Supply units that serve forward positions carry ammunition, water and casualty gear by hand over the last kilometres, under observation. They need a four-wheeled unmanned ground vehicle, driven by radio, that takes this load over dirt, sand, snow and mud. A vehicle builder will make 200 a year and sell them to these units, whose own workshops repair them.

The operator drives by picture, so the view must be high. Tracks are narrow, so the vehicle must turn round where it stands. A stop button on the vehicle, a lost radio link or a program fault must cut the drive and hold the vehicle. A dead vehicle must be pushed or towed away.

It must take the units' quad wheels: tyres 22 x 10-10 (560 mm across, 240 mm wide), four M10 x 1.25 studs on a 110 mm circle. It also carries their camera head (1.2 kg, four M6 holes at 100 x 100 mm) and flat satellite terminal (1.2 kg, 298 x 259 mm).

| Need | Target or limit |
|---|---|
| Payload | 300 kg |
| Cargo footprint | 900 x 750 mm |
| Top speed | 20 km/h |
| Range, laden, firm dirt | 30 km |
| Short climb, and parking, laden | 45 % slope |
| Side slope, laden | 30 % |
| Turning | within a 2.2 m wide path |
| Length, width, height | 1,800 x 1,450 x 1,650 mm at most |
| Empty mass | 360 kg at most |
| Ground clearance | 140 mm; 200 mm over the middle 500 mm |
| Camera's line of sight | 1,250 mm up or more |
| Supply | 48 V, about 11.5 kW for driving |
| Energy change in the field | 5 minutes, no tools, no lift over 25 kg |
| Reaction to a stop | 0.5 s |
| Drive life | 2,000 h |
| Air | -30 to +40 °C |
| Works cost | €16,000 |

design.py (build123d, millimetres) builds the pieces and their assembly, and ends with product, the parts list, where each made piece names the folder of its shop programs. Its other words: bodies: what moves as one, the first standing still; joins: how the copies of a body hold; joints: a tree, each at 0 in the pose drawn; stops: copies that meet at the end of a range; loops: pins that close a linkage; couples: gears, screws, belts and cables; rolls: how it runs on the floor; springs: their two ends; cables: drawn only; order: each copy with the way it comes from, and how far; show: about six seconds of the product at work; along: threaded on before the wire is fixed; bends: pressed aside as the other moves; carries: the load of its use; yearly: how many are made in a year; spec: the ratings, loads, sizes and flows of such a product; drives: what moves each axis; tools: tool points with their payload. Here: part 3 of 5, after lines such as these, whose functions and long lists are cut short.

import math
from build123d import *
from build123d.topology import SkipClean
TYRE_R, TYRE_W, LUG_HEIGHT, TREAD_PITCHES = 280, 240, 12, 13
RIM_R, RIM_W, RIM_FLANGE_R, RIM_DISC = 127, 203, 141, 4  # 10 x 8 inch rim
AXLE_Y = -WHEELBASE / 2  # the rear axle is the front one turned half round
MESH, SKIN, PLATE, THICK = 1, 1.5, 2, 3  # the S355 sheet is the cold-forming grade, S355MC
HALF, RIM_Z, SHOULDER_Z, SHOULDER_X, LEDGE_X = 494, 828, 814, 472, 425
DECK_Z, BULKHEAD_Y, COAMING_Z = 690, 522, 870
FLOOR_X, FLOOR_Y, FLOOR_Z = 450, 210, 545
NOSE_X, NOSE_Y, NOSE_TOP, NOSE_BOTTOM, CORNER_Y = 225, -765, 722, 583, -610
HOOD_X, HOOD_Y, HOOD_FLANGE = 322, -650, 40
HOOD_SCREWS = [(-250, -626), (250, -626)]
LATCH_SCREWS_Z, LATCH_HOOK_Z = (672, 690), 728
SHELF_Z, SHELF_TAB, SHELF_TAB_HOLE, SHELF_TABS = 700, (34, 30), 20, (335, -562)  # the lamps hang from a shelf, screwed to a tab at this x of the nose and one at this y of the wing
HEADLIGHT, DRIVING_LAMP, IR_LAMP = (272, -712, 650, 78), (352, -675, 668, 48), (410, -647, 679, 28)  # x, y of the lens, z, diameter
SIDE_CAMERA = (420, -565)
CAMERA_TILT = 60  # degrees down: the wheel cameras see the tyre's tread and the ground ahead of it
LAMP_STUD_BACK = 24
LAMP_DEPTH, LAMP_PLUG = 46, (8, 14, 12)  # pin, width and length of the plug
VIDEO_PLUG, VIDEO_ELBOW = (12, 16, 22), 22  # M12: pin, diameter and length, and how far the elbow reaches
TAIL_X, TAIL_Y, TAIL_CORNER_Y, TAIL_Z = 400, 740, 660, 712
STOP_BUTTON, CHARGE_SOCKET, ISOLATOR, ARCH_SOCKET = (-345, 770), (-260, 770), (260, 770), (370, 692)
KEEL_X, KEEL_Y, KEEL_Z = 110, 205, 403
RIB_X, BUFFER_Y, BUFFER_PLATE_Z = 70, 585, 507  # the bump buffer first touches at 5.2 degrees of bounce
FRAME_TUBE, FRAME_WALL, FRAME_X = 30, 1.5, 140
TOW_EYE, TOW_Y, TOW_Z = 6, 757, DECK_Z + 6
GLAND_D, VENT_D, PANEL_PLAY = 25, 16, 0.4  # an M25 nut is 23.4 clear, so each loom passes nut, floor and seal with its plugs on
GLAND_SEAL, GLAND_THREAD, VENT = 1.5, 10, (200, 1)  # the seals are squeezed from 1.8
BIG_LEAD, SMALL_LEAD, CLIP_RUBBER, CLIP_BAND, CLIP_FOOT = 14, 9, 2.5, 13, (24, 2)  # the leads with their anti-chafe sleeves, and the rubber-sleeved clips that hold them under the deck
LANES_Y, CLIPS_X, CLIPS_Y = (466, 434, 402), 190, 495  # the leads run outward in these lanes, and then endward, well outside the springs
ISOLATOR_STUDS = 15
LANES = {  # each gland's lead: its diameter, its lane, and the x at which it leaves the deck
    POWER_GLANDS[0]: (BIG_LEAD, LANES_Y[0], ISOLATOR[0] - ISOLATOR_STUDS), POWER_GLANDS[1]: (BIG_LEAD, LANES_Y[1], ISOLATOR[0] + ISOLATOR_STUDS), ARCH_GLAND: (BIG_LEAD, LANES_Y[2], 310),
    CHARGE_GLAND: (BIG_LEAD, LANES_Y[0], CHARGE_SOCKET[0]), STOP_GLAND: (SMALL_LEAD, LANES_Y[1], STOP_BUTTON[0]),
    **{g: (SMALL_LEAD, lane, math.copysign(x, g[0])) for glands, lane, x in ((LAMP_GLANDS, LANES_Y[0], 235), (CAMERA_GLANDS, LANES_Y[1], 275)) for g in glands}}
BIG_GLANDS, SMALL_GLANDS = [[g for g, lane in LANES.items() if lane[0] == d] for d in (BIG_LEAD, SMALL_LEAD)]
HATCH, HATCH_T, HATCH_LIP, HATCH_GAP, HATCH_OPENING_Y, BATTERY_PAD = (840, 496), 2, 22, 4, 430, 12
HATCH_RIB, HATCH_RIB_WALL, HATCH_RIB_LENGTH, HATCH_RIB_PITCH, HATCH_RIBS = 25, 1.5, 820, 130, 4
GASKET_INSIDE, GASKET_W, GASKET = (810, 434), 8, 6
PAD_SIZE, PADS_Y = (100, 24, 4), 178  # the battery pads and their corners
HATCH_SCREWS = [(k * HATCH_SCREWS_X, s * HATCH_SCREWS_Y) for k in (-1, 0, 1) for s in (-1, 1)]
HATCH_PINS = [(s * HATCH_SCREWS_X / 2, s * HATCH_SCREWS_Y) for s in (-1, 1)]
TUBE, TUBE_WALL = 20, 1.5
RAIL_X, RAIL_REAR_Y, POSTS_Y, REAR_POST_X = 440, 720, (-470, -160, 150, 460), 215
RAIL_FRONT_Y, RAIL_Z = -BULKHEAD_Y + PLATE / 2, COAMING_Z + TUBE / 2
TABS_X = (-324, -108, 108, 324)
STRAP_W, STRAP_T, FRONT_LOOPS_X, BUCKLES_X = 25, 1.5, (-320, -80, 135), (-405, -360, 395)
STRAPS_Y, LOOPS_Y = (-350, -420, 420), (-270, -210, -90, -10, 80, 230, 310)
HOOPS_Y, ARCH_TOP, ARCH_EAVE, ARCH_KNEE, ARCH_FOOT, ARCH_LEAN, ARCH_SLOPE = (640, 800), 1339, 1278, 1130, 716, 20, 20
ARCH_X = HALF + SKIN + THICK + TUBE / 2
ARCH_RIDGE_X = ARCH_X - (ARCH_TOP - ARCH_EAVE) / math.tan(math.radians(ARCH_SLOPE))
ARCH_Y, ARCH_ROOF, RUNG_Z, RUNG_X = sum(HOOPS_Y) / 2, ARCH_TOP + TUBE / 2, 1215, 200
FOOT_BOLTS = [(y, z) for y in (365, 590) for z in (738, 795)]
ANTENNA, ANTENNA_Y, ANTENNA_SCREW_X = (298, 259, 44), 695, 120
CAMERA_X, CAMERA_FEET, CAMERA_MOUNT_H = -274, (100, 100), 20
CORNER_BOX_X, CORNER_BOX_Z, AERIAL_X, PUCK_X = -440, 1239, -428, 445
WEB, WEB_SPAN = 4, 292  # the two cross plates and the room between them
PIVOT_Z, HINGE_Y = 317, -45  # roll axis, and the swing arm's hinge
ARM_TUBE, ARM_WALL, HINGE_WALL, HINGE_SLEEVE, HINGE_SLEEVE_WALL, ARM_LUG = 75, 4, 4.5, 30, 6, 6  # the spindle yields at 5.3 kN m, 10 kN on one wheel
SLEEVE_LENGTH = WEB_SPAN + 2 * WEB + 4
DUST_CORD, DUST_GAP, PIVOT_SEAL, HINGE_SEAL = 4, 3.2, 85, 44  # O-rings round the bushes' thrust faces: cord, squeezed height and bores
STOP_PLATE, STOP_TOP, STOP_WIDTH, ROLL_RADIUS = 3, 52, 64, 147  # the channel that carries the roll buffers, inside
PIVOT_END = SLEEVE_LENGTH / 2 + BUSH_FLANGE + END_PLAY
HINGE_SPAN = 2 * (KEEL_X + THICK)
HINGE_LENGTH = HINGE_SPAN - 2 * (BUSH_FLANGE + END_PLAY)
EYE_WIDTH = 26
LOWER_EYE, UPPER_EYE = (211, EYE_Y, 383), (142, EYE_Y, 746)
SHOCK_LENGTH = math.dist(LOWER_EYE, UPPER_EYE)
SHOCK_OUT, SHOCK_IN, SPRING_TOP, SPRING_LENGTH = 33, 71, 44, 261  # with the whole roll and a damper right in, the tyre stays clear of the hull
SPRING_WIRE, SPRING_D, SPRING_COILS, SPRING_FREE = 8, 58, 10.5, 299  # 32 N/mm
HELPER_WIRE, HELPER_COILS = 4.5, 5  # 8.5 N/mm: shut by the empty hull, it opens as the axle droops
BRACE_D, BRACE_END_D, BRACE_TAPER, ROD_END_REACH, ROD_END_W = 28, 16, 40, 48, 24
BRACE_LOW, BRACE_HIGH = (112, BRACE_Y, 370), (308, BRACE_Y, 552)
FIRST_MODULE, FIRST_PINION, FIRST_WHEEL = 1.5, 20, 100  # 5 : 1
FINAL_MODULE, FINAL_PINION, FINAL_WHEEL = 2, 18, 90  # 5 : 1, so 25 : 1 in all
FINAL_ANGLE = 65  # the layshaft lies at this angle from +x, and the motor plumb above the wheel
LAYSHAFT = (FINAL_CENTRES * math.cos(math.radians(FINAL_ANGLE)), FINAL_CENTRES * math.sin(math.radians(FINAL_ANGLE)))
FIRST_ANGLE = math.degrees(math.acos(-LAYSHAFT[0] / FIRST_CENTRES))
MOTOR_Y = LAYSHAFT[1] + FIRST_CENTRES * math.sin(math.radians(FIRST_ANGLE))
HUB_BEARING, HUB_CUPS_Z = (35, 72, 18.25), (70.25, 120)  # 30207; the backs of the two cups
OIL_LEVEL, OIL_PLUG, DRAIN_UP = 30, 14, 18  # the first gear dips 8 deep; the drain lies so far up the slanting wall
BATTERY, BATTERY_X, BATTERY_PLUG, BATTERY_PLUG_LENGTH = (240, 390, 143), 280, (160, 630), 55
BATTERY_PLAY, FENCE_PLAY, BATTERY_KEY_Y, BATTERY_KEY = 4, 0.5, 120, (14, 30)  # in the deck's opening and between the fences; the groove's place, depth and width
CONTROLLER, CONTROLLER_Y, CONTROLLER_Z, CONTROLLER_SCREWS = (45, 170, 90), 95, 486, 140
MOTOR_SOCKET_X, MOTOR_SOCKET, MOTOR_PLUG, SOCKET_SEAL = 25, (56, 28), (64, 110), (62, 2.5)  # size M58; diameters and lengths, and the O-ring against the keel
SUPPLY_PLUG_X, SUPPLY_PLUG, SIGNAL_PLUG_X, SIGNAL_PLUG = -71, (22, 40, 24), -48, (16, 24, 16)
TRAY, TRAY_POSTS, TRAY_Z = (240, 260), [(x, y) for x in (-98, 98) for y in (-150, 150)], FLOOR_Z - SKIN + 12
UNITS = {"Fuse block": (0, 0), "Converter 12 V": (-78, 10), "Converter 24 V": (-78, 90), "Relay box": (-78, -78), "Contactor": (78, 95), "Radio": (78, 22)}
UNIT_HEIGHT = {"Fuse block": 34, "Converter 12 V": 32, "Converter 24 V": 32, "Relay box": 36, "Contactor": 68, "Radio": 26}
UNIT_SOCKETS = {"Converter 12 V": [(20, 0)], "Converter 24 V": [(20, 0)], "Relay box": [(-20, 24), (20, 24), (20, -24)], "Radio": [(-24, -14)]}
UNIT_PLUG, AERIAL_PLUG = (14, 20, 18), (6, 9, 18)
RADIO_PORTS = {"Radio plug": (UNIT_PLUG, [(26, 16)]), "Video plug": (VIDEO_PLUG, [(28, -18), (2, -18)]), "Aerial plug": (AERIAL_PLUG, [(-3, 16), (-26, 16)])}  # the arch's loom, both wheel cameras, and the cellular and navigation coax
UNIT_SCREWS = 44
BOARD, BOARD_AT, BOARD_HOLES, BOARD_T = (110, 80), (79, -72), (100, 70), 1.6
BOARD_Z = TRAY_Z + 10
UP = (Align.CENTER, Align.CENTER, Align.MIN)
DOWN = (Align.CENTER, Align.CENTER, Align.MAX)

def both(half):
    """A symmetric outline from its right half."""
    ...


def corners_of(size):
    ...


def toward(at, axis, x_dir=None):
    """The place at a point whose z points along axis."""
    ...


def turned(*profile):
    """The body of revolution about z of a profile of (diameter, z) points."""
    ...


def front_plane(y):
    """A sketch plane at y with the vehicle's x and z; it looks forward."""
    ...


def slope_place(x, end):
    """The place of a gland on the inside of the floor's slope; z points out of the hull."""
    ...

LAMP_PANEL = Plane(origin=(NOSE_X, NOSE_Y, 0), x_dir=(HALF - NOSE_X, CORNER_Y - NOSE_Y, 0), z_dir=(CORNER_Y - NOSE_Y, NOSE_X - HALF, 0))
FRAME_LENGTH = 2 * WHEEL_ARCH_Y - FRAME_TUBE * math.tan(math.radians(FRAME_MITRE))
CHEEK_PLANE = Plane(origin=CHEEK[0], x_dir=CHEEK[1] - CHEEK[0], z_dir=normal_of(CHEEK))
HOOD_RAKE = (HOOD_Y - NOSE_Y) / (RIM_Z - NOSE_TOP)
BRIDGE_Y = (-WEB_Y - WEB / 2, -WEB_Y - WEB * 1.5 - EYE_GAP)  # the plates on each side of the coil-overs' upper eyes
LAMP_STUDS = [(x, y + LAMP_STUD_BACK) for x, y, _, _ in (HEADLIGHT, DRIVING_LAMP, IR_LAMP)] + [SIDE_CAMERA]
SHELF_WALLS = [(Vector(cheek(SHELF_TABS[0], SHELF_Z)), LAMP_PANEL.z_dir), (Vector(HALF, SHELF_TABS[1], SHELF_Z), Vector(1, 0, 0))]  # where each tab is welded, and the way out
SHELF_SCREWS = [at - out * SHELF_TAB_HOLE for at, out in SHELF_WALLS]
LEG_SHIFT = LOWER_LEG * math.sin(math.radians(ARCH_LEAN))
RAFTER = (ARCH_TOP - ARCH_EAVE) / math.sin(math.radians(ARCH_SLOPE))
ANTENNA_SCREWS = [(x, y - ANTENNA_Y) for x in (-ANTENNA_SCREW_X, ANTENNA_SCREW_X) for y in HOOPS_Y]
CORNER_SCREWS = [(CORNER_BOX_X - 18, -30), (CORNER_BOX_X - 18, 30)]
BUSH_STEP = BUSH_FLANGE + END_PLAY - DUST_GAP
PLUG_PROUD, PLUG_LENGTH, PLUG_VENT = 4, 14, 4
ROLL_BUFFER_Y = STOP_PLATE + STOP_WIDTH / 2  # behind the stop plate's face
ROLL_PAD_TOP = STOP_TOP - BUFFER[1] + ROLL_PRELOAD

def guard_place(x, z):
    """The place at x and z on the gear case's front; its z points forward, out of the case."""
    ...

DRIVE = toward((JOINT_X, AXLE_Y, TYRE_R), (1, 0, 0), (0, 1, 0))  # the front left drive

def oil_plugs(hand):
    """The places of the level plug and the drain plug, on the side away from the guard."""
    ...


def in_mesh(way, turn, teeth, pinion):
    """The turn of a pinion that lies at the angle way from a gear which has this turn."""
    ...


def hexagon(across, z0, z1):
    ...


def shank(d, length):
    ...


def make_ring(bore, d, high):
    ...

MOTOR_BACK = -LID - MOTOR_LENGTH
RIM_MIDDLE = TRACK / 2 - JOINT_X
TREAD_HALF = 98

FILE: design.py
CHEVRON = [(0, -30), (9, -24), (17, -6), (33, 12), (32, 27), (15, 16), (6, -1), (0, -4)]  # across and along the tread, right half
MID_LUG = [(17, 45), (24, 41), (41, 62), (45, 86), (36, 88), (19, 68)]
SHOULDER_LUGS = [[(49, 21 + s), (57, 19 + s), (65, 32 + s), (TREAD_HALF + 4, 45 + s), (TREAD_HALF + 4, 67 + s), (59, 54 + s), (50, 42 + s)] for s in (0, 67)]


def tyre_body(grow):
    """The carcass, grown all over: a ball's zone at the crown, then shoulder and sidewall, down to the beads."""
    crown, shoulder, shoulder_r, bead = TYRE_R - LUG_HEIGHT, 15, 42, RIM_W / 2 + min(grow, 0)
    polar = lambda r, angle: Vector(r * math.cos(math.radians(angle)), r * math.sin(math.radians(angle)))
    round_shoulder = lambda angle: polar(crown - shoulder_r, shoulder) + polar(shoulder_r + grow, angle)
    with BuildPart() as body:
        with BuildSketch(Plane.XZ):
            with BuildLine():
                ThreePointArc(round_shoulder(shoulder), round_shoulder(40), round_shoulder(68))
                ThreePointArc(round_shoulder(68), (190, TYRE_W / 2 + grow), (RIM_FLANGE_R + 0.5, bead))
                Line((RIM_FLANGE_R + 0.5, bead), (RIM_R, bead))
                mirror(about=Plane.XZ)
                ThreePointArc(polar(crown + grow, shoulder), (crown + grow, 0), polar(crown + grow, -shoulder))
                Line((RIM_R, bead), (RIM_R, -bead))
            make_face()
        revolve(axis=Axis.Z)
    return body.part


def make_tyre():
    lugs = [CHEVRON + [(-a, b) for a, b in CHEVRON[-2:0:-1]], *[[(s * a, b) for a, b in lug][::s] for lug in (MID_LUG, *SHOULDER_LUGS) for s in (-1, 1)]]
    with BuildPart() as pitch:
        for lug in lugs:
            middle = sum(b for _, b in lug) / len(lug)
            with BuildSketch(Plane(origin=(0, 0, 0), x_dir=(0, 0, 1), z_dir=(1, 0, 0)).rotated((0, 0, -math.degrees(middle / TYRE_R))).offset(TYRE_R - 56)):
                Polygon(*[(a, b - middle) for a, b in lug], align=None)
            extrude(amount=66)
        with BuildSketch(Plane.XZ.rotated((0, 0, 180))):
            with Locations((TYRE_R - 68, 0)):
                Ellipse(68, TYRE_W / 2 - 7, rotation=180)  # the crown of the lugs
        revolve(axis=Axis.Z, mode=Mode.INTERSECT)
    tread = [Rot(0, 0, 360 * k / TREAD_PITCHES) * lug for k in range(TREAD_PITCHES) for lug in pitch.solids()]
    with SkipClean():
        return tyre_body(0).fuse(*tread).cut(tyre_body(-10))


DAMPER_TUBE, DAMPER_BORE, DAMPER_ROD, DAMPER_COLLAR, DAMPER_END, EYE_BALL = 38, 32, 12, 16, 195, 24
SPRING_FOOT = SPRING_TOP + SPRING_LENGTH
DAMPER_BUMPER, REBOUND_BUFFER = (32, 30, 18), (28, 14, 6)  # diameter, length, and how far the end of the stroke squeezes it
PISTON_COLLAR = DAMPER_END - 12 - SHOCK_OUT
PISTON = PISTON_COLLAR - REBOUND_BUFFER[1] + REBOUND_BUFFER[2]
BUMPER_COLLAR = DAMPER_END + SHOCK_IN
BUMPER_SEAT = BUMPER_COLLAR + DAMPER_BUMPER[1] - DAMPER_BUMPER[2]


def eye(z, d=36, width=12, ball=EYE_BALL):
    """An eye with a spherical seat; its axis is y."""
    with BuildPart() as ring:
        with Locations((0, 0, z)):
            Cylinder(d / 2, width, rotation=(90, 0, 0))
            Sphere(ball / 2 + 0.03, rotation=(90, 0, 0), mode=Mode.SUBTRACT)
    return ring.part


def make_damper_body():
    """z runs from the upper eye to the lower one."""
    with BuildPart() as body:
        add(turned((0, 15), (11, 15), (11, 20), (16, 26), (DAMPER_TUBE, 30), (DAMPER_TUBE, DAMPER_END), (DAMPER_ROD + 0.1, DAMPER_END), (DAMPER_ROD + 0.1, DAMPER_END - 12), (DAMPER_BORE, DAMPER_END - 12), (DAMPER_BORE, 40), (0, 40)))
        add(eye(0))
    return body.part


def make_preload_ring():
    return turned((DAMPER_TUBE, -8), (SPRING_D + 2, -8), (SPRING_D + 2, 0), (DAMPER_TUBE + 3, 0), (DAMPER_TUBE + 3, 10), (DAMPER_TUBE, 10))


def make_damper_rod():
    with BuildPart() as rod:
        add(turned((0, PISTON - 12), (DAMPER_BORE - 0.1, PISTON - 12), (DAMPER_BORE - 0.1, PISTON), (DAMPER_COLLAR, PISTON), (DAMPER_COLLAR, PISTON_COLLAR), (DAMPER_ROD, PISTON_COLLAR),
                   (DAMPER_ROD, BUMPER_COLLAR), (DAMPER_COLLAR, BUMPER_COLLAR), (DAMPER_COLLAR, BUMPER_SEAT), (DAMPER_BUMPER[0] + 2, BUMPER_SEAT), (DAMPER_TUBE + 3, SPRING_FOOT - 4),
                   (DAMPER_TUBE + 3, SPRING_FOOT), (SPRING_D + 2, SPRING_FOOT), (SPRING_D + 2, SPRING_FOOT + 5), (24, SPRING_FOOT + 12), (22, SHOCK_LENGTH - 34), (11, SHOCK_LENGTH - 22), (11, SHOCK_LENGTH - 15), (0, SHOCK_LENGTH - 15)))
        add(eye(SHOCK_LENGTH))
    return rod.part


def make_spring():
    """The helper spring, shut, its guide ring, and the main spring under them; the ground end coils are plain rings"""
    bore, helper = SPRING_D - 2 * SPRING_WIRE, HELPER_WIRE * HELPER_COILS
    first, last = helper + 2 + SPRING_WIRE / 2, SPRING_LENGTH - 0.5 - SPRING_WIRE / 2
    with BuildPart() as spring:
        add(turned((bore - 0.4, 0), *[(SPRING_D - 3 * (k % 2 == 0), k * HELPER_WIRE / 2) for k in range(2 * HELPER_COILS + 1)], (SPRING_D + 0.4, helper), (SPRING_D + 0.4, first + 1), (bore - 0.4, first + 1)))
        add(turned((bore - 0.4, last - 1), (SPRING_D + 0.4, last - 1), (SPRING_D + 0.4, SPRING_LENGTH), (bore - 0.4, SPRING_LENGTH)))
        with BuildLine():
            coil = Helix((last - first) / SPRING_COILS, last - first, (SPRING_D - SPRING_WIRE) / 2, center=(0, 0, first))
        with BuildSketch(Plane(coil @ 0, z_dir=coil % 0)):
            Circle(SPRING_WIRE / 2)
        sweep(path=coil, is_frenet=True)
    return spring.part


def make_eye_ball():
    """With its two collars, whose chamfers lead it into the fork."""
    with BuildPart() as ball:
        Sphere(EYE_BALL / 2)
        Cylinder(8, EYE_WIDTH)
        chamfer([*ball.edges().group_by(Axis.Z)[0], *ball.edges().group_by(Axis.Z)[-1]], 1)
        Hole(10.1 / 2)
    return ball.part


def make_rod_end():
    """Male M10 rod end with its ball and two spacers: the bolt runs along y, the shank along z."""
    with BuildPart() as end:
        Cylinder(14, 10.5, rotation=(90, 0, 0))
        Cylinder(8, ROD_END_W, rotation=(90, 0, 0))
        Cylinder(5, ROD_END_REACH, align=UP)
        Cylinder(10.1 / 2, ROD_END_W, rotation=(90, 0, 0), mode=Mode.SUBTRACT)
    return end.part


def make_buffer(d, high, thread, stud, top_stud=False):
    """A rubber buffer on z = 0 with its stud pointing down, and another on top if it carries something."""
    return turned(*([(0, high + stud), (thread, high + stud), (thread, high)] if top_stud else [(0, high)]), (d, high), (d, 0), *shank(thread, stud))

# ---- Bought: lamps, sensors and electrics
def make_lamp(lamp):
    """A sealed round lamp, looking along -y; it hangs by the M6 stud at its origin."""
    _, _, z, d = lamp
    with BuildPart() as body:
        with Locations(toward((0, -LAMP_STUD_BACK, z - SHELF_Z), (0, 1, 0))):
            add(turned((0, 3), (d * 0.3, 1), (d * 0.34, 4), (d - 8, 3), (d - 6, 0), (d, 0), (d, 14), (d * 0.8, 34), (d * 0.5, LAMP_DEPTH), (LAMP_PLUG[0], LAMP_DEPTH), (LAMP_PLUG[0], LAMP_DEPTH - 8), (0, LAMP_DEPTH - 8)))
        Cylinder(7, SHELF_Z - z, align=DOWN)
        Cylinder(3, 12, align=UP)
    return body.part


SIDE_CAMERA_SOCKET = toward((0, 17, -16), (0, 1, 0), (1, 0, 0))


def make_side_camera():
    """Its lens stands on the slanting face under its front."""
    lens = Pos(0, -6, -24) * Rot(90 + CAMERA_TILT, 0, 0)
    with BuildPart() as camera:
        Box(30, 34, 32, align=DOWN)
        chamfer(camera.edges().filter_by(Axis.Z), 3)
        split(bisect_by=Plane(lens), keep=Keep.BOTTOM)
        with Locations(lens):
            Cylinder(9, 5, align=UP)
        with Locations(SIDE_CAMERA_SOCKET):
            Cylinder(VIDEO_PLUG[0] / 2, 10, align=DOWN, mode=Mode.SUBTRACT)
        Cylinder(3, 12, align=UP)
    return camera.part


def make_lamp_plug():
    """The loom runs through it along x."""
    pin, wide, length = LAMP_PLUG
    with BuildPart() as plug:
        Cylinder(pin / 2, 8, align=DOWN)
        Box(wide, length, length, align=UP)
    return plug.part


def make_video_elbow():
    """The camera's own lead leaves it along x."""
    _, d, length = VIDEO_PLUG
    with BuildPart() as plug:
        add(make_round_plug(*VIDEO_PLUG))
        with Locations(toward((0, 0, length / 2), (1, 0, 0))):
            Cylinder(d / 2 - 2, VIDEO_ELBOW, align=UP)
    return plug.part


def make_latch():
    """Toggle latch, shut: base, lever and wire loop. Drawn at its place on the nose's face."""
    face, low = NOSE_Y - SKIN, LATCH_SCREWS_Z[0] - 32
    with BuildPart() as latch:
        with Locations((0, face, low)):
            Box(20, 4, 58, align=(Align.CENTER, Align.MAX, Align.MIN))
        with BuildSketch(Plane.YZ):
            Polygon((face - 4, low + 2), (face - 9, low - 4), (face - 11, low - 3), (face - 16, low + 30), (face - 13, low + 54), (face - 4, low + 56), align=None)
        extrude(amount=8, both=True)
        with Locations((0, NOSE_Y - 7, LATCH_HOOK_Z + 3 - 13)):
            Torus(11.6, 1.5, rotation=(90, 0, 0))
        with Locations((0, NOSE_Y - 7, low + 50)):
            Cylinder(2.5, LATCH_HOOK_Z - low - 71, align=UP)
        with Locations(*[toward((0, face - 20, z), (0, -1, 0)) for z in LATCH_SCREWS_Z]):
            CounterBoreHole(4.5 / 2, 4.2, 16, 20)  # the screws pass the lever
    return latch.part


def make_antenna():
    with BuildPart() as antenna:
        Box(*ANTENNA, align=UP)
        fillet(antenna.edges().filter_by(Axis.Z), 8)
        chamfer(antenna.edges().group_by(Axis.Z)[-1], 2)
        with Locations(toward((ANTENNA[0] / 2, -ANTENNA[1] / 2 + 38, 18), (-1, 0, 0))):
            Cylinder(6, 10, align=UP, mode=Mode.SUBTRACT)
        with Locations(*ANTENNA_SCREWS):
            Cylinder(2.5, 12, align=UP, mode=Mode.SUBTRACT)
    return antenna.part


def make_antenna_plug():
    return turned((0, -10), (12, -10), (12, 0), (16, 0), (16, 24), (9, 34), (0, 34))


CAMERA_PLUG, CORNER_SOCKET = (14, 20, 24), toward((0, 40, -34), (0, 1, 0))


def make_camera():
    """Day camera and thermal camera side by side on one foot."""
    with BuildPart() as camera:
        Box(CAMERA_FEET[0] + 22, CAMERA_FEET[1] + 22, 10, align=UP)
        with Locations((-48, 0, 10), (-10, 0, 10), (38, 0, 10)):
            Box(12, 60, 30, align=UP)
        Cylinder(CAMERA_PLUG[1] / 2, 24, align=UP)
        with BuildSketch(Plane.XZ):
            Polygon((-56, 20), (6, 20), (6, 96), (-2, 101), (-56, 101), (-66, 56), align=None)
            Polygon((6, 38), (58, 38), (66, 56), (56, 96), (6, 96), align=None)
        extrude(amount=46, both=True)
        with BuildSketch(Plane.XZ.offset(46)):
            with Locations((-24, 58)):
                RectangleRounded(62, 62, 6)
            with Locations((36, 70)):
                Rectangle(48, 6)
        extrude(amount=8)
        with BuildSketch(Plane.XZ.offset(54)):
            with Locations((-24, 58)):
                with GridLocations(48, 48, 2, 2):
                    Circle(3)
        extrude(amount=2)
        with Locations(toward((36, -46, 52), (0, -1, 0))):
            Cylinder(13, 7, align=UP)
        with Locations(*corners_of(CAMERA_FEET)):
            Cylinder(3, 10, align=UP, mode=Mode.SUBTRACT)
        Cylinder(CAMERA_PLUG[0] / 2, 10, align=UP, mode=Mode.SUBTRACT)
    return camera.part


def make_corner_box():
    with BuildPart() as box:
        Box(62, 80, 68, align=DOWN)
        chamfer(box.edges().filter_by(Axis.Z), 4)
        with Locations(toward((0, -40, -36), (0, -1, 0))):
            Cylinder(15, 8, align=UP)
        with Locations(*[(x - CORNER_BOX_X, y) for x, y in CORNER_SCREWS]):
            Cylinder(2, 10, align=DOWN, mode=Mode.SUBTRACT)
        with Locations((AERIAL_X - CORNER_BOX_X, 0)):
            Cylinder(3, 12, align=DOWN, mode=Mode.SUBTRACT)
        with Locations(CORNER_SOCKET):
            Cylinder(CAMERA_PLUG[0] / 2, 10, align=DOWN, mode=Mode.SUBTRACT)
    return box.part


def make_aerial():
    return turned((0, 140), (18, 139), (32, 132), (42, 119), (10, 119), (9, 14), (14, 14), (14, 0), *shank(6, 12))


def make_puck():
    with BuildPart() as puck:
        add(turned((0, 24), (40, 24), (52, 14), (54, 0), *shank(16, 14)))
        with Locations((-12, 0, 27)):
            Torus(9, 3, rotation=(90, 0, 0))  # its coiled lead
    return puck.part


def unit_box(length, width, high, fins=0, sockets=(), ports=()):
    """An electric unit on z = 0 with two M4 holes underneath, and keyed sockets on top."""
    with BuildPart() as unit:
        Box(length, width, high, align=UP)
        chamfer(unit.edges().filter_by(Axis.Z), 3)
        if fins:
            with Locations((0, 0, high)):
                with GridLocations(length / (fins + 1), 0, fins, 1):
                    Box(4, width, 8, align=DOWN, mode=Mode.SUBTRACT)
        for (pin, d, _), places in [(UNIT_PLUG, sockets), *ports]:
            for x, y in places:
                with Locations((x, y, high)):
                    Cylinder(d / 2 + 1, 12, align=DOWN)
                    Hole(pin / 2, 10)
        with GridLocations(UNIT_SCREWS, 0, 2, 1):
            Cylinder(2, 9, align=UP, mode=Mode.SUBTRACT)
    return unit.part


def make_converter(name):
    return unit_box(74, 74, UNIT_HEIGHT[name], 7, UNIT_SOCKETS[name])


def make_radio():
    return unit_box(80, 60, UNIT_HEIGHT["Radio"], 8, UNIT_SOCKETS["Radio"], RADIO_PORTS.values())


def make_relay_box():
    return unit_box(70, 84, UNIT_HEIGHT["Relay box"], 0, UNIT_SOCKETS["Relay box"])


def make_contactor():
    with BuildPart() as contactor:
        add(unit_box(60, 56, 12))
        with Locations((0, 0, 12)):
            Cylinder(26, 46, align=UP)
        with Locations((-13, 0, UNIT_HEIGHT["Contactor"]), (13, 0, UNIT_HEIGHT["Contactor"])):
            Cylinder(7, 10, align=DOWN)
    return contactor.part


FUSE_BLOCK, FUSE_PITCH = (70, 130), 20


def make_fuse_block():
    with BuildPart() as block:
        add(unit_box(*FUSE_BLOCK, UNIT_HEIGHT["Fuse block"] - 6))
        with Locations((0, 0, UNIT_HEIGHT["Fuse block"])):
            with GridLocations(0, FUSE_PITCH, 1, 6):
                Box(56, 12, 6, align=DOWN)
    return block.part


def make_controller():
    """Its base is z = 0, against the keel's wall; the motor's socket stands through that, and the supply's and the signals' face the keel's middle."""
    (high, length, width), (socket, reach), (bore, cord) = CONTROLLER, MOTOR_SOCKET, SOCKET_SEAL
    with BuildPart() as controller:
        Box(length, width, high, align=UP)
        chamfer(controller.edges().group_by(Axis.Z)[-1], 2)
        with GridLocations(CONTROLLER_SCREWS, 0, 2, 1):
            Cylinder(2.5, 12, align=UP, mode=Mode.SUBTRACT)
        with Locations((MOTOR_SOCKET_X, 0)):
            Cylinder(socket / 2, reach, align=DOWN)
            add(make_ring(bore - 0.6, bore + 2 * cord + 0.8, 0.8 * cord), mode=Mode.SUBTRACT)
        for x, plug in ((SUPPLY_PLUG_X, SUPPLY_PLUG), (SIGNAL_PLUG_X, SIGNAL_PLUG)):
            with Locations((x, 0, high)):
                Box(plug[0] - 6, plug[1] - 6, 10, align=DOWN, mode=Mode.SUBTRACT)
    return controller.part


def make_elbow_plug(wide, high, deep):
    """A keyed plug on z = 0, its pin 10 deep in its socket; the lead leaves along y."""
    with BuildPart() as plug:
        Box(wide - 6, high - 6, 10, align=DOWN)
        Box(wide, high, deep, align=UP)
    return plug.part


def make_motor_plug():
    """On the motor's own lead; z = 0 is the socket's mouth, and the coupling ring lies over it."""
    (d, length), socket = MOTOR_PLUG, MOTOR_SOCKET[0]
    return turned((0, 0), (socket, 0), (socket, -20), (d, -20), (d, 14), (socket, 18), (socket - 6, length - 48), (38, length - 42), (36, length - 20), (0, length - 20))


def battery_pin():
    """Both poles in one shell along x, keyed by its cut corners."""
    with BuildPart() as pin:
        with BuildSketch(Plane.YZ):
            Polygon(*both([(23, -9), (23, 3), (17, 9)]), align=None)
        extrude(amount=24)
    return pin.part


def make_battery():
    with BuildPart() as battery:
        Box(*BATTERY, align=UP)
        fillet(battery.edges().filter_by(Axis.Z), 8)
        with Locations((0, 0, BATTERY[2])):
            Box(130, 110, 52, align=DOWN, mode=Mode.SUBTRACT)
        with Locations((0, 0, BATTERY[2] - 11)):
            Cylinder(10, 132, rotation=(0, 90, 0))  # a handle across the well, with room for the fingers under it
        with Locations((BATTERY[0] / 2, BATTERY_KEY_Y)):
            Box(*BATTERY_KEY, BATTERY[2], align=(Align.MAX, Align.CENTER, Align.MIN), mode=Mode.SUBTRACT)
        with Locations((-BATTERY[0] / 2, BATTERY_PLUG[0], BATTERY_PLUG[1] - FLOOR_Z)):
            add(battery_pin(), mode=Mode.SUBTRACT)
    return battery.part


def make_battery_plug():
    with BuildPart() as plug:
        add(battery_pin())
        Box(BATTERY_PLUG_LENGTH, 54, 24, align=(Align.MAX, Align.CENTER, Align.CENTER))
    return plug.part


def make_stop_button():
    return turned((0, 39), (24, 39), (36, 35), (40, 29), (40, 20), (18, 20), (18, 11), (29.5, 11), (29.5, 0), (22, 0), (22, -13), (0, -13))


STOP_DEPTH, CHARGE_DEPTH = 52, 40


def make_stop_contacts():
    """In their sealed housing, with a socket in its end."""
    return turned((0, -13), (34, -13), (38, -15), (38, 4 - STOP_DEPTH), (30, -STOP_DEPTH), (UNIT_PLUG[0], -STOP_DEPTH), (UNIT_PLUG[0], 10 - STOP_DEPTH), (0, 10 - STOP_DEPTH))


def make_charge_socket():
    """With its cap on; its back is potted round the lead."""
    return turned((0, 26), (32, 26), (36, 23), (36, 4), (42, 4), (42, 0), (30, 0), (30, -16), (26, -16), (24, 8 - CHARGE_DEPTH), (14, -CHARGE_DEPTH), (0, -CHARGE_DEPTH))


ISOLATOR_DEPTH = 62


def make_isolator():
    """Its barrel passes the panel from behind; its two M10 studs wear rubber boots."""
    with BuildPart() as switch:
        add(turned((0, 4), (14, 4), (14, 16), (22, 16), (22, 0), (54, 0), (54, -42), (0, -42)))
        with Locations((-ISOLATOR_STUDS, 0), (ISOLATOR_STUDS, 0)):
            Cylinder(11, ISOLATOR_DEPTH, align=DOWN)
    return switch.part


def make_isolator_key():
    with BuildPart() as key:
        add(turned((0, 4), (14, 4), (14, 24), (0, 24)))
        with Locations((0, 0, 20)):
            Box(8, 46, 18, align=UP)
    return key.part


def make_vent():
    with BuildPart() as vent:
        add(turned((0, 11), (17, 11), (19, 9), (19, 0), *shank(VENT_D, GLAND_THREAD)))
        add(hexagon(20, 0, 4))
    return vent.part


def make_round_plug(pin, d, length):
    """A keyed plug on z = 0, its pin 10 deep in its socket."""
    return turned((0, -10), (pin, -10), (pin, 0), (d, 0), (d, length - 4), (d - 4, length), (0, length))


def make_arch_socket():
    return turned((0, 4), (16, 4), (16, 14), (22, 14), (22, 3), (33, 3), (33, 0), (GLAND_D, 0), (GLAND_D, -16), (0, -16))


ARCH_PLUG_REACH = 30


def make_arch_plug():
    """An elbow; the loom leaves it along x."""
    with BuildPart() as plug:
        add(turned((0, 4), (16, 4), (16, 14), (26, 14), (26, 34), (22, 36), (0, 36)))
        with Locations((0, -1, 24)):
            Box(ARCH_PLUG_REACH, 22, 23, align=(Align.MIN, Align.CENTER, Align.CENTER))
        add(turned((0, 0), (22, 0), (22, 14), (16, 14), (16, 4), (0, 4)), mode=Mode.SUBTRACT)
    return plug.part


def cable_tie(*outline):
    """Drawn tight round a tube along z and what lies beside it."""
    with BuildPart() as tie:
        with BuildSketch():
            bundle = Polygon(*outline, align=None)
            offset(amount=1.3, kind=Kind.INTERSECTION)
            add(bundle, mode=Mode.SUBTRACT)
        extrude(amount=2.4, both=True)
        with Locations((0, -TUBE / 2 - 1)):
            Box(8, 4.6, 7.9, align=(Align.CENTER, Align.MAX, Align.CENTER))
    return tie.part


LOOM = [(-15.5, 0, 10), (-26, 0, 9), (-22, -9, 5), (-15, -9, 3), (-16, 6.5, 3)]  # beside the rear left leg: x and y from its centre, diameter
TUBE_SIDE = [(TUBE / 2 - 1.7, -TUBE / 2), (TUBE / 2, 1.7 - TUBE / 2), (TUBE / 2, TUBE / 2 - 1.7)]


def make_loom_tie():
    return cable_tie(*TUBE_SIDE, (TUBE / 2 - 1.7, TUBE / 2), (-9, TUBE / 2), (-28.5, 4.6), (-31, 1.5), (-31, -2), (-24, -12), (-20, -12), (-5, -TUBE / 2))


TIE_TAIL = 95


def make_cable_tie(lean=None):
    """Where its tail is left on, that stands at the angle lean from x."""
    with BuildPart() as tie:
        add(cable_tie(*both([*TUBE_SIDE, (4, 18), (2, 20)])))
        if lean:
            with Locations(Pos(0, -TUBE / 2 - 3.5) * Rot(0, lean, 0)):
                Box(TIE_TAIL, 1.3, 3.6, align=(Align.MIN, Align.CENTER, Align.CENTER))
    return tie.part


# ---- Bought: straps. They are drawn across a rail whose centre is the origin
def webbing_loop():
    with BuildPart() as loop:
        with BuildSketch(Plane.XZ):
            RectangleRounded(TUBE + 2 * STRAP_T, TUBE + 2 * STRAP_T, 2 * TUBE_WALL + STRAP_T)
            RectangleRounded(TUBE - 0.3, TUBE - 0.3, 2 * TUBE_WALL, mode=Mode.SUBTRACT)
        extrude(amount=STRAP_W / 2, both=True)
    return loop.part


def webbing(points):
    """A run of webbing through points in x and z."""
    with BuildPart() as run:
        with BuildSketch(Plane.XZ):
            Polygon(*points, *[(x, z + STRAP_T * 1.5) for x, z in reversed(points)], align=None)
        extrude(amount=STRAP_W / 2 - 0.5, both=True)
    return run.part


def loose_end(at, angle, length):
    return Pos(at[0], 0, at[1]) * Rot(0, -angle, 0) * Box(length, STRAP_T, STRAP_W - 3, align=(Align.MIN, Align.CENTER, Align.CENTER), mode=Mode.PRIVATE)


def cargo_strap(at, angle, length):
    """From side rail to side rail over the bay, with its cam buckle and loose end."""
    top = TUBE / 2 + 0.3
    with BuildPart() as strap:
        with Locations((-RAIL_X, 0, 0), (RAIL_X, 0, 0)):
            add(webbing_loop())
        add(webbing([(-RAIL_X, top), (-RAIL_X / 2, top - 6), (RAIL_X / 2, top - 6), (RAIL_X, top)]))
        with Locations((math.copysign(RAIL_X - 25, at[0]), 0, top)):
            Box(44, STRAP_W + 6, 14, align=UP)
        add(loose_end(at, angle, length))
    return strap.part


def make_front_cargo_strap():
    return cargo_strap((-RAIL_X + 4, 20), 143, 120)


def make_middle_cargo_strap():
    return cargo_strap((RAIL_X - 30, 29), -13, 125)


def make_rear_cargo_strap():
    with BuildPart() as strap:
        add(cargo_strap((-RAIL_X + 40, 22), 175, 60))
        add(loose_end((-RAIL_X - 8, 6), 205, 50) - Box(2 * RAIL_X + TUBE + 1, 60, TUBE + 1, mode=Mode.PRIVATE))
        add(loose_end((-RAIL_X - 48, -16), 133, 105))
    return strap.part


def make_lashing_loop():
    """A short strap round the rail, with a ring to hook to."""
    with BuildPart() as loop:
        add(webbing_loop())
        add(webbing([(TUBE / 2 + 0.5, 2), (24, -14), (30, -42)]))
        with Locations((0, 0, TUBE / 2 + 13)):
            Torus(10.5, 2.2, rotation=(90, 0, 25))
    return loop.part


def make_buckle():
    """A bright cam buckle on one of the front strap's tails."""
    with BuildPart() as buckle:
        with Locations((TUBE / 2 + STRAP_T, 0, -18)):
            Box(9, STRAP_W + 8, 24, align=(Align.MIN, Align.CENTER, Align.CENTER))
            with Locations((6, 0, 0)):
                Box(4, STRAP_W - 4, 8, align=(Align.MIN, Align.CENTER, Align.CENTER), mode=Mode.SUBTRACT)
    return buckle.part


def make_front_strap():
    """A webbing sling along the front rail: x points forward, y along the rail. Three loops end in tails on the hood, three in buckles."""
    deck, reach = RIM_Z + 2 * SKIN + 4 - RAIL_Z, RAIL_FRONT_Y - HOOD_Y + 4
    with BuildPart() as strap:
        for y, hang in zip(FRONT_LOOPS_X, (85, 22, 16)):
            with Locations((0, y, 0)):
                add(webbing_loop())
                add(webbing([(TUBE / 2 + 0.5, 4), (30, -12), (48, deck), (reach, deck), (reach + hang * HOOD_RAKE, deck - hang)]))
                with Locations((0, 0, TUBE / 2 + 12)):
                    Torus(10, 2.2, rotation=(0, 90, 0))
        with Locations(*[(0, y, 0) for y in BUCKLES_X]):
            add(webbing_loop())
            with Locations((TUBE / 2, 0, 0)):
                Box(STRAP_T, STRAP_W - 1, 30, align=(Align.MIN, Align.CENTER, Align.MAX))
        with Locations((TUBE / 2 + 0.3, BUCKLES_X[0], 1)):
            Box(STRAP_T, BUCKLES_X[-1] - BUCKLES_X[0], TUBE - 8, align=(Align.MIN, Align.MIN, Align.CENTER))
        for x, z in ((16, -2), (48, deck + 9)):
            with Locations((x, FRONT_LOOPS_X[0] - 20, z)):
                Box(STRAP_T, FRONT_LOOPS_X[-1] - FRONT_LOOPS_X[0] + 95, STRAP_W - 7, align=(Align.CENTER, Align.MIN, Align.CENTER))
    return strap.part


# ---- Where the copies stand. Copies on the axles run front to rear, those on the drives front left, front right, rear right, rear left
X, BACK, FRONT, Z, BELOW = (1, 0, 0), (0, 1, 0), (0, -1, 0), (0, 0, 1), (0, 0, -1)
SIDES, HERE, OVER = (1, -1), [Pos()], Rot(180, 0, 0)
AXLES = [Pos(), Rot(0, 0, 180)]
DRIVES = [a * Pos(0, AXLE_Y) * half * Pos(0, -AXLE_Y) * DRIVE for a in AXLES for half in AXLES]
WHEEL_CENTRES = [tuple((d * Pos(0, 0, RIM_MIDDLE)).position) for d in DRIVES]
HINGE = toward((0, HINGE_Y, PIVOT_Z), X, BACK)
HANDS = SIDES * 2  # times a drive's x: the way to the hull's middle
LAY_TURN = in_mesh(FINAL_ANGLE, 0, FINAL_WHEEL, FINAL_PINION)
LAY, MOTOR = Pos(*LAYSHAFT) * Rot(0, 0, LAY_TURN), Pos(0, MOTOR_Y)
ROTOR, BRAKE = MOTOR * Rot(0, 0, in_mesh(FIRST_ANGLE, LAY_TURN, FIRST_WHEEL, FIRST_PINION)), MOTOR * Pos(0, 0, MOTOR_BACK)
MOTORS = [d * MOTOR * Rot(0, 0, -90 * hand) for d, hand in zip(DRIVES, HANDS)]
OIL_PORTS = [d * p for d, hand in zip(DRIVES, HANDS) for p in oil_plugs(hand)]
HUB_BEARINGS = [Pos(0, 0, HUB_CUPS_Z[0]) * OVER, Pos(0, 0, HUB_CUPS_Z[1])]
HATCH_Z, BRACE_SPAN = DECK_Z + PLATE + HATCH_GAP, math.dist(BRACE_LOW, BRACE_HIGH)
CONTROLLERS = [a * toward((s * KEEL_X, -CONTROLLER_Y, CONTROLLER_Z), (-s, 0, 0), BACK) for a in AXLES for s in SIDES]
ANTENNA_PLACE = Pos(0, ANTENNA_Y, ARCH_ROOF + PLATE)
ANTENNA_PLUG = ANTENNA_PLACE * toward((ANTENNA[0] / 2, -ANTENNA[1] / 2 + 38, 18), X)
ARCH_PLUG = Pos(*ARCH_SOCKET, RIM_Z + SKIN)
CAMERA_PLACE, CORNER_BOX = Pos(CAMERA_X, ARCH_Y, ARCH_ROOF + THICK + CAMERA_MOUNT_H), Pos(CORNER_BOX_X, ARCH_Y, CORNER_BOX_Z)
BOARD_PLACE, BUFFER_SEAT = Pos(*BOARD_AT) * Rot(0, 0, 90), Pos(0, -BUFFER_Y - 4, BUFFER_PLATE_Z)


def sided(point, s):
    return Vector(s * point[0], point[1], point[2])


def struts(start, end):
    """On both sides of both axles: places at start whose z points to end and whose y lies along the vehicle."""
    return [a * toward(sided(start, s), (way := sided(end, s) - sided(start, s)), Vector(BACK).cross(way)) for a in AXLES for s in SIDES]


DAMPERS, BRACES = struts(UPPER_EYE, LOWER_EYE), struts(BRACE_LOW, BRACE_HIGH)


def per_axle(*places):
    return [a * p for a in AXLES for p in places]


def per_drive(*places):
    return [d * p for d in DRIVES for p in places]


def per_side(point, shift, way):
    return per_axle(*[toward(sided(point, s) + Vector(0, shift, 0), way, X) for s in SIDES])


def on_pivot(y, way):
    return toward((0, AXLE_Y + y, PIVOT_Z), way, X)


def on_guard(holes, lift):
    return per_axle(*[guard_place(s * x, z) * Pos(0, 0, lift) for s in SIDES for x, z in holes])


def at_brace_ends(place):
    return [b * end * place for b in BRACES for end in (Pos(), Pos(0, 0, BRACE_SPAN) * Rot(0, 180, 0))]


def sheet_pair(place, t):
    """A flat piece on the left, and the same piece turned over on the right."""
    x, z = sided(tuple(place.x_axis.direction), -1), sided(tuple(place.z_axis.direction), -1)
    return [place, toward(sided(tuple(place.position), -1) + z * t, -z, x)]


def lamp_places(*lamps):
    return [Pos(s * LAMP_STUDS[k][0], LAMP_STUDS[k][1], SHELF_Z) for s in SIDES for k in lamps]


def lamp_sockets(s):
    return [toward((s * x, y + LAMP_DEPTH, z), BACK, X) for x, y, z, _ in (HEADLIGHT, DRIVING_LAMP, IR_LAMP)]


def clip_places(gland):
    """A lead's two clips: one in its lane, and one where it leaves the deck. They are staggered, so that their feet lie clear of each other."""
    (_, lane, x), end = LANES[gland], gland[1]
    along = CLIPS_X + (LANES_Y[0] - lane) * 0.75 - 35
    return [Pos(math.copysign(along, x), end * lane, DECK_Z) * Rot(0, 0, 90 + 90 * end), Pos(x, end * (CLIPS_Y + 20 * (lane == LANES_Y[0])), DECK_Z) * Rot(0, 0, math.copysign(90, x))]


def on_tray(name):
    return [Pos(*UNITS[name], TRAY_Z + PLATE)]


def on_tail(at, lift):
    return toward((at[0], TAIL_Y + lift, at[1]), BACK, X)


def rafter_place(s, y):
    run, rise = ARCH_X - ARCH_RIDGE_X, ARCH_TOP - ARCH_EAVE
    return toward((s * ARCH_X, y, ARCH_EAVE), (-s * run, 0, rise), (s * rise, 0, run))


def lower_leg_place(s, y):
    rise = ARCH_KNEE - ARCH_FOOT
    return toward((s * ARCH_X, y - LEG_SHIFT, ARCH_FOOT), (0, LEG_SHIFT, rise), (0, rise, -LEG_SHIFT))


LOOM_TIES = [*[lower_leg_place(1, HOOPS_Y[1]) * Pos(0, 0, z) * Rot(0, 0, -90) for z in (230, 380)], Pos(ARCH_X, HOOPS_Y[1], ARCH_KNEE + 25)]
PUCK = rafter_place(1, ARCH_Y) * toward((TUBE / 2, 0, ARCH_X - PUCK_X), X, Z)
SHELF_SEATS = [toward(sided(tuple(at), s), Z, sided(tuple(out), s)) for s in SIDES for at, (_, out) in zip(SHELF_SCREWS, SHELF_WALLS)]
HINGE_BUSHES = per_axle(*[HINGE * f * Pos(0, 0, HINGE_LENGTH / 2) for f in (Pos(), OVER)])
HINGE_SPIGOTS = per_axle(*[HINGE * f * Pos(0, 0, HINGE_SPAN / 2 + ARM_LUG) for f in (Pos(), OVER)])
PIVOT_BUSHES, DUST_SEAL = per_axle(on_pivot(-SLEEVE_LENGTH / 2, FRONT), on_pivot(SLEEVE_LENGTH / 2, BACK)), Pos(0, 0, BUSH_STEP + DUST_GAP / 2)
ROLL_SEAT = (ROLL_RADIUS, AXLE_Y + PIVOT_END + ROLL_BUFFER_Y, PIVOT_Z + STOP_TOP)
ROLL_PADS = per_side((ROLL_RADIUS, AXLE_Y + WEB_SPAN / 2, PIVOT_Z + ROLL_PAD_TOP), WEB, Z)
OIL_RING = (OIL_PLUG, 18, 1.5)
CLIPS = {d: [p for g in glands for p in clip_places(g)] for d, glands in ((BIG_LEAD, BIG_GLANDS), (SMALL_LEAD, SMALL_GLANDS))}

AT = {
    # Hull
    "Deck": HERE,
    "Floor": HERE,
    "Left side": HERE,
    "Right side": HERE,
    "Left wing": HERE,
    "Right wing": HERE,
    "Keel": HERE,
    "Keel end": [a * toward((0, -KEEL_Y, KEEL_Z), FRONT, X) for a in AXLES],
    "Arm lug": [a * toward((KEEL_X + THICK, 0, PIVOT_Z), X, BACK) for a in AXLES],
    "Frame tube": [toward((s * FRAME_X, -FRAME_LENGTH / 2, DECK_Z - FRAME_TUBE / 2), BACK, Z) for s in SIDES],
    "Battery stop": per_axle(*[Pos(BATTERY_X, 0, FLOOR_Z) * Rot(0, 0, 90 * k) * Pos(0, BATTERY[1 - k % 2] / 2 + FENCE_PLAY) for k in range(4)]),
    "Nose": HERE,
    "Lamp mesh": sheet_pair(Location(LAMP_PANEL.offset(-MESH)), MESH),
    "Cheek": sheet_pair(Location(CHEEK_PLANE), SKIN),
    "Lamp shelf": sheet_pair(Pos(0, 0, SHELF_Z), PLATE),
    "Shelf tab": [p * Pos(0, 0, PLATE) for p in SHELF_SEATS],
    "Shelf nut": [p * Pos(0, 0, PLATE + THICK) for p in SHELF_SEATS],
    "Shelf screw": [p * OVER for p in SHELF_SEATS],
    "Nose top": [Pos(0, 0, RIM_Z)],
    "Belly": HERE,
    "Nose rib": [toward((s * RIB_X, 0, 0), (-1, 0, 0), FRONT) for s in SIDES],
    "Tail rib": [toward((s * RIB_X, 0, 0), X, BACK) for s in SIDES],
    "Shock bridge": [a * Location(front_plane(-y)) for a in AXLES for y in BRIDGE_Y],
    "Buffer plate": per_axle(BUFFER_SEAT),
    "Tow eye": [Pos(0, 0, TOW_Z)],
    "Tail panel": HERE,
    "Tail top": [Pos(0, 0, RIM_Z)],
    "Side rail": [toward((s * RAIL_X, RAIL_FRONT_Y, RAIL_Z), BACK, (s, 0, 0)) for s in SIDES],
    "End rail": [toward((-RAIL_X, y, RAIL_Z), X, way) for y, way in ((RAIL_FRONT_Y, FRONT), (RAIL_REAR_Y, BACK))],
    "Cross rail": [toward((TUBE / 2 - RAIL_X, -RAIL_FRONT_Y, RAIL_Z), X, Z)],
    "Rail post": [Pos(s * x, y, RIM_Z + SKIN) for s in SIDES for x, y in [*[(RAIL_X, y) for y in POSTS_Y], (REAR_POST_X, RAIL_REAR_Y)]],
    "Rail tab": [toward((x, RAIL_REAR_Y + TUBE / 2 + THICK, COAMING_Z + 4), FRONT, X) for x in TABS_X],
    "Hood": HERE,
    "Latch hook": HERE,
    "Latch": HERE,
    "Latch screw": [toward((0, NOSE_Y - SKIN - 4, z), FRONT) for z in LATCH_SCREWS_Z],
    "Latch nut": [toward((0, NOSE_Y, z), BACK) for z in LATCH_SCREWS_Z],
    "Hood screw": [Pos(x, y, RIM_Z + 2 * SKIN) for x, y in HOOD_SCREWS],
    "Hood nut": [toward((x, y, RIM_Z), BELOW) for x, y in HOOD_SCREWS],
    "Hatch boss": [Pos(x, y, HATCH_Z) for x, y in HATCH_SCREWS],
    "Hatch pin": [Pos(x, y, DECK_Z) for x, y in HATCH_PINS],
    "Hatch bearer": [Pos(s * FRAME_X, 0, DECK_Z + PLATE) for s in SIDES],
    "Hatch gasket": [Pos(0, 0, DECK_Z + PLATE - (GASKET - HATCH_GAP) / 2)],  # at its free height, so its squeeze lies half in the deck and half in the hatch
    "Hatch": [Pos(0, 0, HATCH_Z)],
    "Hatch rib": [toward((-HATCH_RIB_LENGTH / 2, (k - (HATCH_RIBS - 1) / 2) * HATCH_RIB_PITCH, HATCH_Z + HATCH_T + HATCH_RIB / 2), X, Z) for k in range(HATCH_RIBS)],
    "Battery pad": [Pos(s * BATTERY_X, y, HATCH_Z) for s in SIDES for y in (-PADS_Y, PADS_Y)],
    "Hatch screw": [Pos(x, y, HATCH_Z + HATCH_T) for x, y in HATCH_SCREWS],
    "Bump buffer": per_axle(BUFFER_SEAT * OVER),
    "Buffer nut": per_axle(BUFFER_SEAT * Pos(0, 0, THICK)),

    # Lamps
    "Headlight": lamp_places(0),
    "Driving lamp": lamp_places(1),
    "Infrared lamp": lamp_places(2),
    "Wheel camera": lamp_places(3),
    "Lamp nut": [p * Pos(0, 0, PLATE) for p in lamp_places(0, 1, 2, 3)],
    "Lamp plug": [p for s in SIDES for p in lamp_sockets(s)],
    "Video elbow": [Pos(s * SIDE_CAMERA[0], SIDE_CAMERA[1], SHELF_Z) * SIDE_CAMERA_SOCKET * Rot(0, 0, 90 + 90 * s) for s in SIDES],
    # Electrics
    "Battery": [a * Pos(BATTERY_X, 0, FLOOR_Z) for a in AXLES],
    "Battery plug": per_axle(Pos(BATTERY_X - BATTERY[0] / 2, *BATTERY_PLUG)),
    "Motor controller": CONTROLLERS,
    "Controller seal": [c * toward((s * CONTROLLER_SCREWS / 2, 0, -THICK), BELOW) for c in CONTROLLERS for s in SIDES],
    "Controller screw": [c * toward((s * CONTROLLER_SCREWS / 2, 0, -THICK - 1), BELOW) for c in CONTROLLERS for s in SIDES],
    "Socket O-ring": [c * Pos(MOTOR_SOCKET_X, 0, 0.4 * SOCKET_SEAL[1]) for c in CONTROLLERS],
    "Supply plug": [c * Pos(SUPPLY_PLUG_X, 0, CONTROLLER[0]) for c in CONTROLLERS],
    "Signal plug": [c * Pos(SIGNAL_PLUG_X, 0, CONTROLLER[0]) for c in CONTROLLERS],
    "Motor plug": [c * Pos(MOTOR_SOCKET_X, 0, -MOTOR_SOCKET[1]) * OVER for c in CONTROLLERS],
    "Tray post": [Pos(x, y, FLOOR_Z - SKIN) for x, y in TRAY_POSTS],
    "Tray": [Pos(0, 0, TRAY_Z)],
    "Tray screw": [Pos(x, y, TRAY_Z + PLATE) for x, y in TRAY_POSTS],
    "Converter 12 V": on_tray("Converter 12 V"),
    "Converter 24 V": on_tray("Converter 24 V"),
    "Contactor": on_tray("Contactor"),
    "Fuse block": on_tray("Fuse block"),
    "Relay box": on_tray("Relay box"),
    "Radio": on_tray("Radio"),
    "Unit screw": [toward((x + s * UNIT_SCREWS / 2, y, TRAY_Z), BELOW) for x, y in UNITS.values() for s in SIDES],
    "Unit plug": [on_tray(name)[0] * Pos(x, y, UNIT_HEIGHT[name]) for name, sockets in UNIT_SOCKETS.items() for x, y in sockets],
    **{name: [on_tray("Radio")[0] * Pos(x, y, UNIT_HEIGHT["Radio"]) for x, y in places] for name, (_, places) in RADIO_PORTS.items()},
    "Board post": [BOARD_PLACE * Pos(x, y, TRAY_Z) for x, y in corners_of(BOARD_HOLES)],
    "Vehicle board": [BOARD_PLACE * Pos(0, 0, BOARD_Z)],
    "Board screw": [BOARD_PLACE * Pos(x, y, BOARD_Z + BOARD_T) for x, y in corners_of(BOARD_HOLES)],
    "Big gland seal": [slope_place(*g) * Pos(0, 0, SKIN) for g in BIG_GLANDS],
    "Small gland seal": [slope_place(*g) * Pos(0, 0, SKIN) for g in SMALL_GLANDS],
    "Vent seal": [slope_place(*VENT) * Pos(0, 0, SKIN)],
    "Big gland": [slope_place(*g) * Pos(0, 0, SKIN + GLAND_SEAL) for g in BIG_GLANDS],
    "Big gland nut": [slope_place(*g) * OVER for g in BIG_GLANDS],
    "Small gland": [slope_place(*g) * Pos(0, 0, SKIN + GLAND_SEAL) for g in SMALL_GLANDS],
    "Hull vent": [slope_place(*VENT) * Pos(0, 0, SKIN + GLAND_SEAL)],
    "Small gland nut": [slope_place(*g) * OVER for g in SMALL_GLANDS],
    "Vent nut": [slope_place(*VENT) * OVER],
    "Big clip": CLIPS[BIG_LEAD],
    "Small clip": CLIPS[SMALL_LEAD],
    "Stop button": [on_tail(STOP_BUTTON, SKIN)],
    "Stop contacts": [on_tail(STOP_BUTTON, SKIN)],
    "Stop plug": [on_tail(STOP_BUTTON, SKIN - STOP_DEPTH) * OVER],
    "Isolator": [on_tail(ISOLATOR, 0)],
    "Isolator key": [on_tail(ISOLATOR, 0)],
    "Switch nut": [on_tail(STOP_BUTTON, 0) * OVER, on_tail(ISOLATOR, SKIN)],
    "Charge socket": [on_tail(CHARGE_SOCKET, SKIN)],
    "Charge nut": [on_tail(CHARGE_SOCKET, 0) * OVER],
    "Arch socket": [ARCH_PLUG],
    "Socket nut": [Pos(*ARCH_SOCKET, RIM_Z) * OVER],
    "Arch plug": [ARCH_PLUG],
    # Arch
    "Arch foot": [toward((s * (HALF + SKIN + THICK / 2), 0, 0), X, BACK) for s in SIDES],
    "Lower leg": [lower_leg_place(s, y) for s in SIDES for y in HOOPS_Y],
    "Upper leg": [toward((s * ARCH_X, y, ARCH_KNEE), Z, (s, 0, 0)) for s in SIDES for y in HOOPS_Y],
    "Rafter": [rafter_place(s, y) for s in SIDES for y in HOOPS_Y],
    "Ridge": [toward((-ARCH_RIDGE_X, y, ARCH_TOP), X, Z) for y in HOOPS_Y],
    "Rung": [toward((s * x, HOOPS_Y[0] + TUBE / 2, z), BACK, X) for s in SIDES for x, z in ((ARCH_X, RUNG_Z), (RUNG_X, ARCH_TOP))],
    "Camera plate": [Pos(CAMERA_X, ARCH_Y, ARCH_ROOF)],
    "Corner plate": [Pos(0, ARCH_Y, CORNER_BOX_Z)],
    "Puck plate": [PUCK],
    "Foot bolt": [toward((s * (HALF + SKIN + THICK), y, z), (s, 0, 0)) for s in SIDES for y, z in FOOT_BOLTS],
    "Foot nut": [toward((s * HALF, y, z), (-s, 0, 0), BACK) for s in SIDES for y, z in FOOT_BOLTS],
    "Antenna tray": [ANTENNA_PLACE],
    "Antenna": [ANTENNA_PLACE],
    "Antenna plug": [ANTENNA_PLUG],
    "Antenna screw": [ANTENNA_PLACE * toward((x, y, -PLATE - TUBE_WALL), BELOW) for x, y in ANTENNA_SCREWS],
    "Camera mount": [CAMERA_PLACE * Pos(x, y, -CAMERA_MOUNT_H) for x, y in corners_of(CAMERA_FEET)],
    "Camera nut": [CAMERA_PLACE * toward((x, y, -CAMERA_MOUNT_H - THICK), BELOW) for x, y in corners_of(CAMERA_FEET)],
    "Camera": [CAMERA_PLACE],
    "Camera plug": [CAMERA_PLACE * OVER],
    "Corner box": [CORNER_BOX],
    "Corner plug": [CORNER_BOX * CORNER_SOCKET],
    "Corner screw": [Pos(x, ARCH_Y + y, CORNER_BOX_Z + THICK) for x, y in CORNER_SCREWS],
    "Aerial": [Pos(AERIAL_X, ARCH_Y, CORNER_BOX_Z + THICK)],
    "Cellular aerial": [PUCK * Pos(0, 0, THICK)],
    "Puck nut": [PUCK * OVER],
    "Loom tie": LOOM_TIES,
    "Cable tie": [toward((165, HOOPS_Y[1], ARCH_TOP), X, BELOW), Pos(-ARCH_X, HOOPS_Y[1], 1250)],
    "Ridge tie": [toward((x, HOOPS_Y[k], ARCH_TOP), X, BELOW) for x, k in ((-160, 1), (-182, 1), (295, 0))],
    "Rafter tie": [rafter_place(-1, HOOPS_Y[1]) * Pos(0, 0, 0.7 * RAFTER) * Rot(0, 0, 180)],
    # Straps
    "Front cargo strap": [Pos(0, STRAPS_Y[0], RAIL_Z)],
    "Middle cargo strap": [Pos(0, STRAPS_Y[1], RAIL_Z)],
    "Rear cargo strap": [Pos(0, STRAPS_Y[2], RAIL_Z)],
    "Lashing loop": [toward((s * RAIL_X, y, RAIL_Z), Z, (s, 0, 0)) for s in SIDES for y in LOOPS_Y],
    "Front strap": [toward((0, RAIL_FRONT_Y, RAIL_Z), Z, FRONT)],
    "Buckle": [toward((x, RAIL_FRONT_Y, RAIL_Z), Z, FRONT) for x in BUCKLES_X],
    # Swing arms
    "Hinge tube": per_axle(HINGE),
    "Spindle": per_axle(on_pivot(PLUG_PROUD - PIVOT_END, BACK)),
    "Spindle plug": per_axle(on_pivot(-PIVOT_END, FRONT)),
    "Arm plate": per_axle(Pos(0, HINGE_Y, PIVOT_Z + ARM_TUBE / 2), Pos(0, HINGE_Y, PIVOT_Z - ARM_TUBE / 2 - THICK)),
    "Stop plate": per_axle(Pos(0, AXLE_Y + PIVOT_END, PIVOT_Z)),
    "Roll buffer": per_side(ROLL_SEAT, 0, BELOW),
    "Roll buffer nut": [p * Pos(0, 0, STOP_PLATE) for p in per_side(ROLL_SEAT, 0, Z)],
    "Hinge bush": HINGE_BUSHES,
    "Hinge dust seal": [b * DUST_SEAL for b in HINGE_BUSHES],
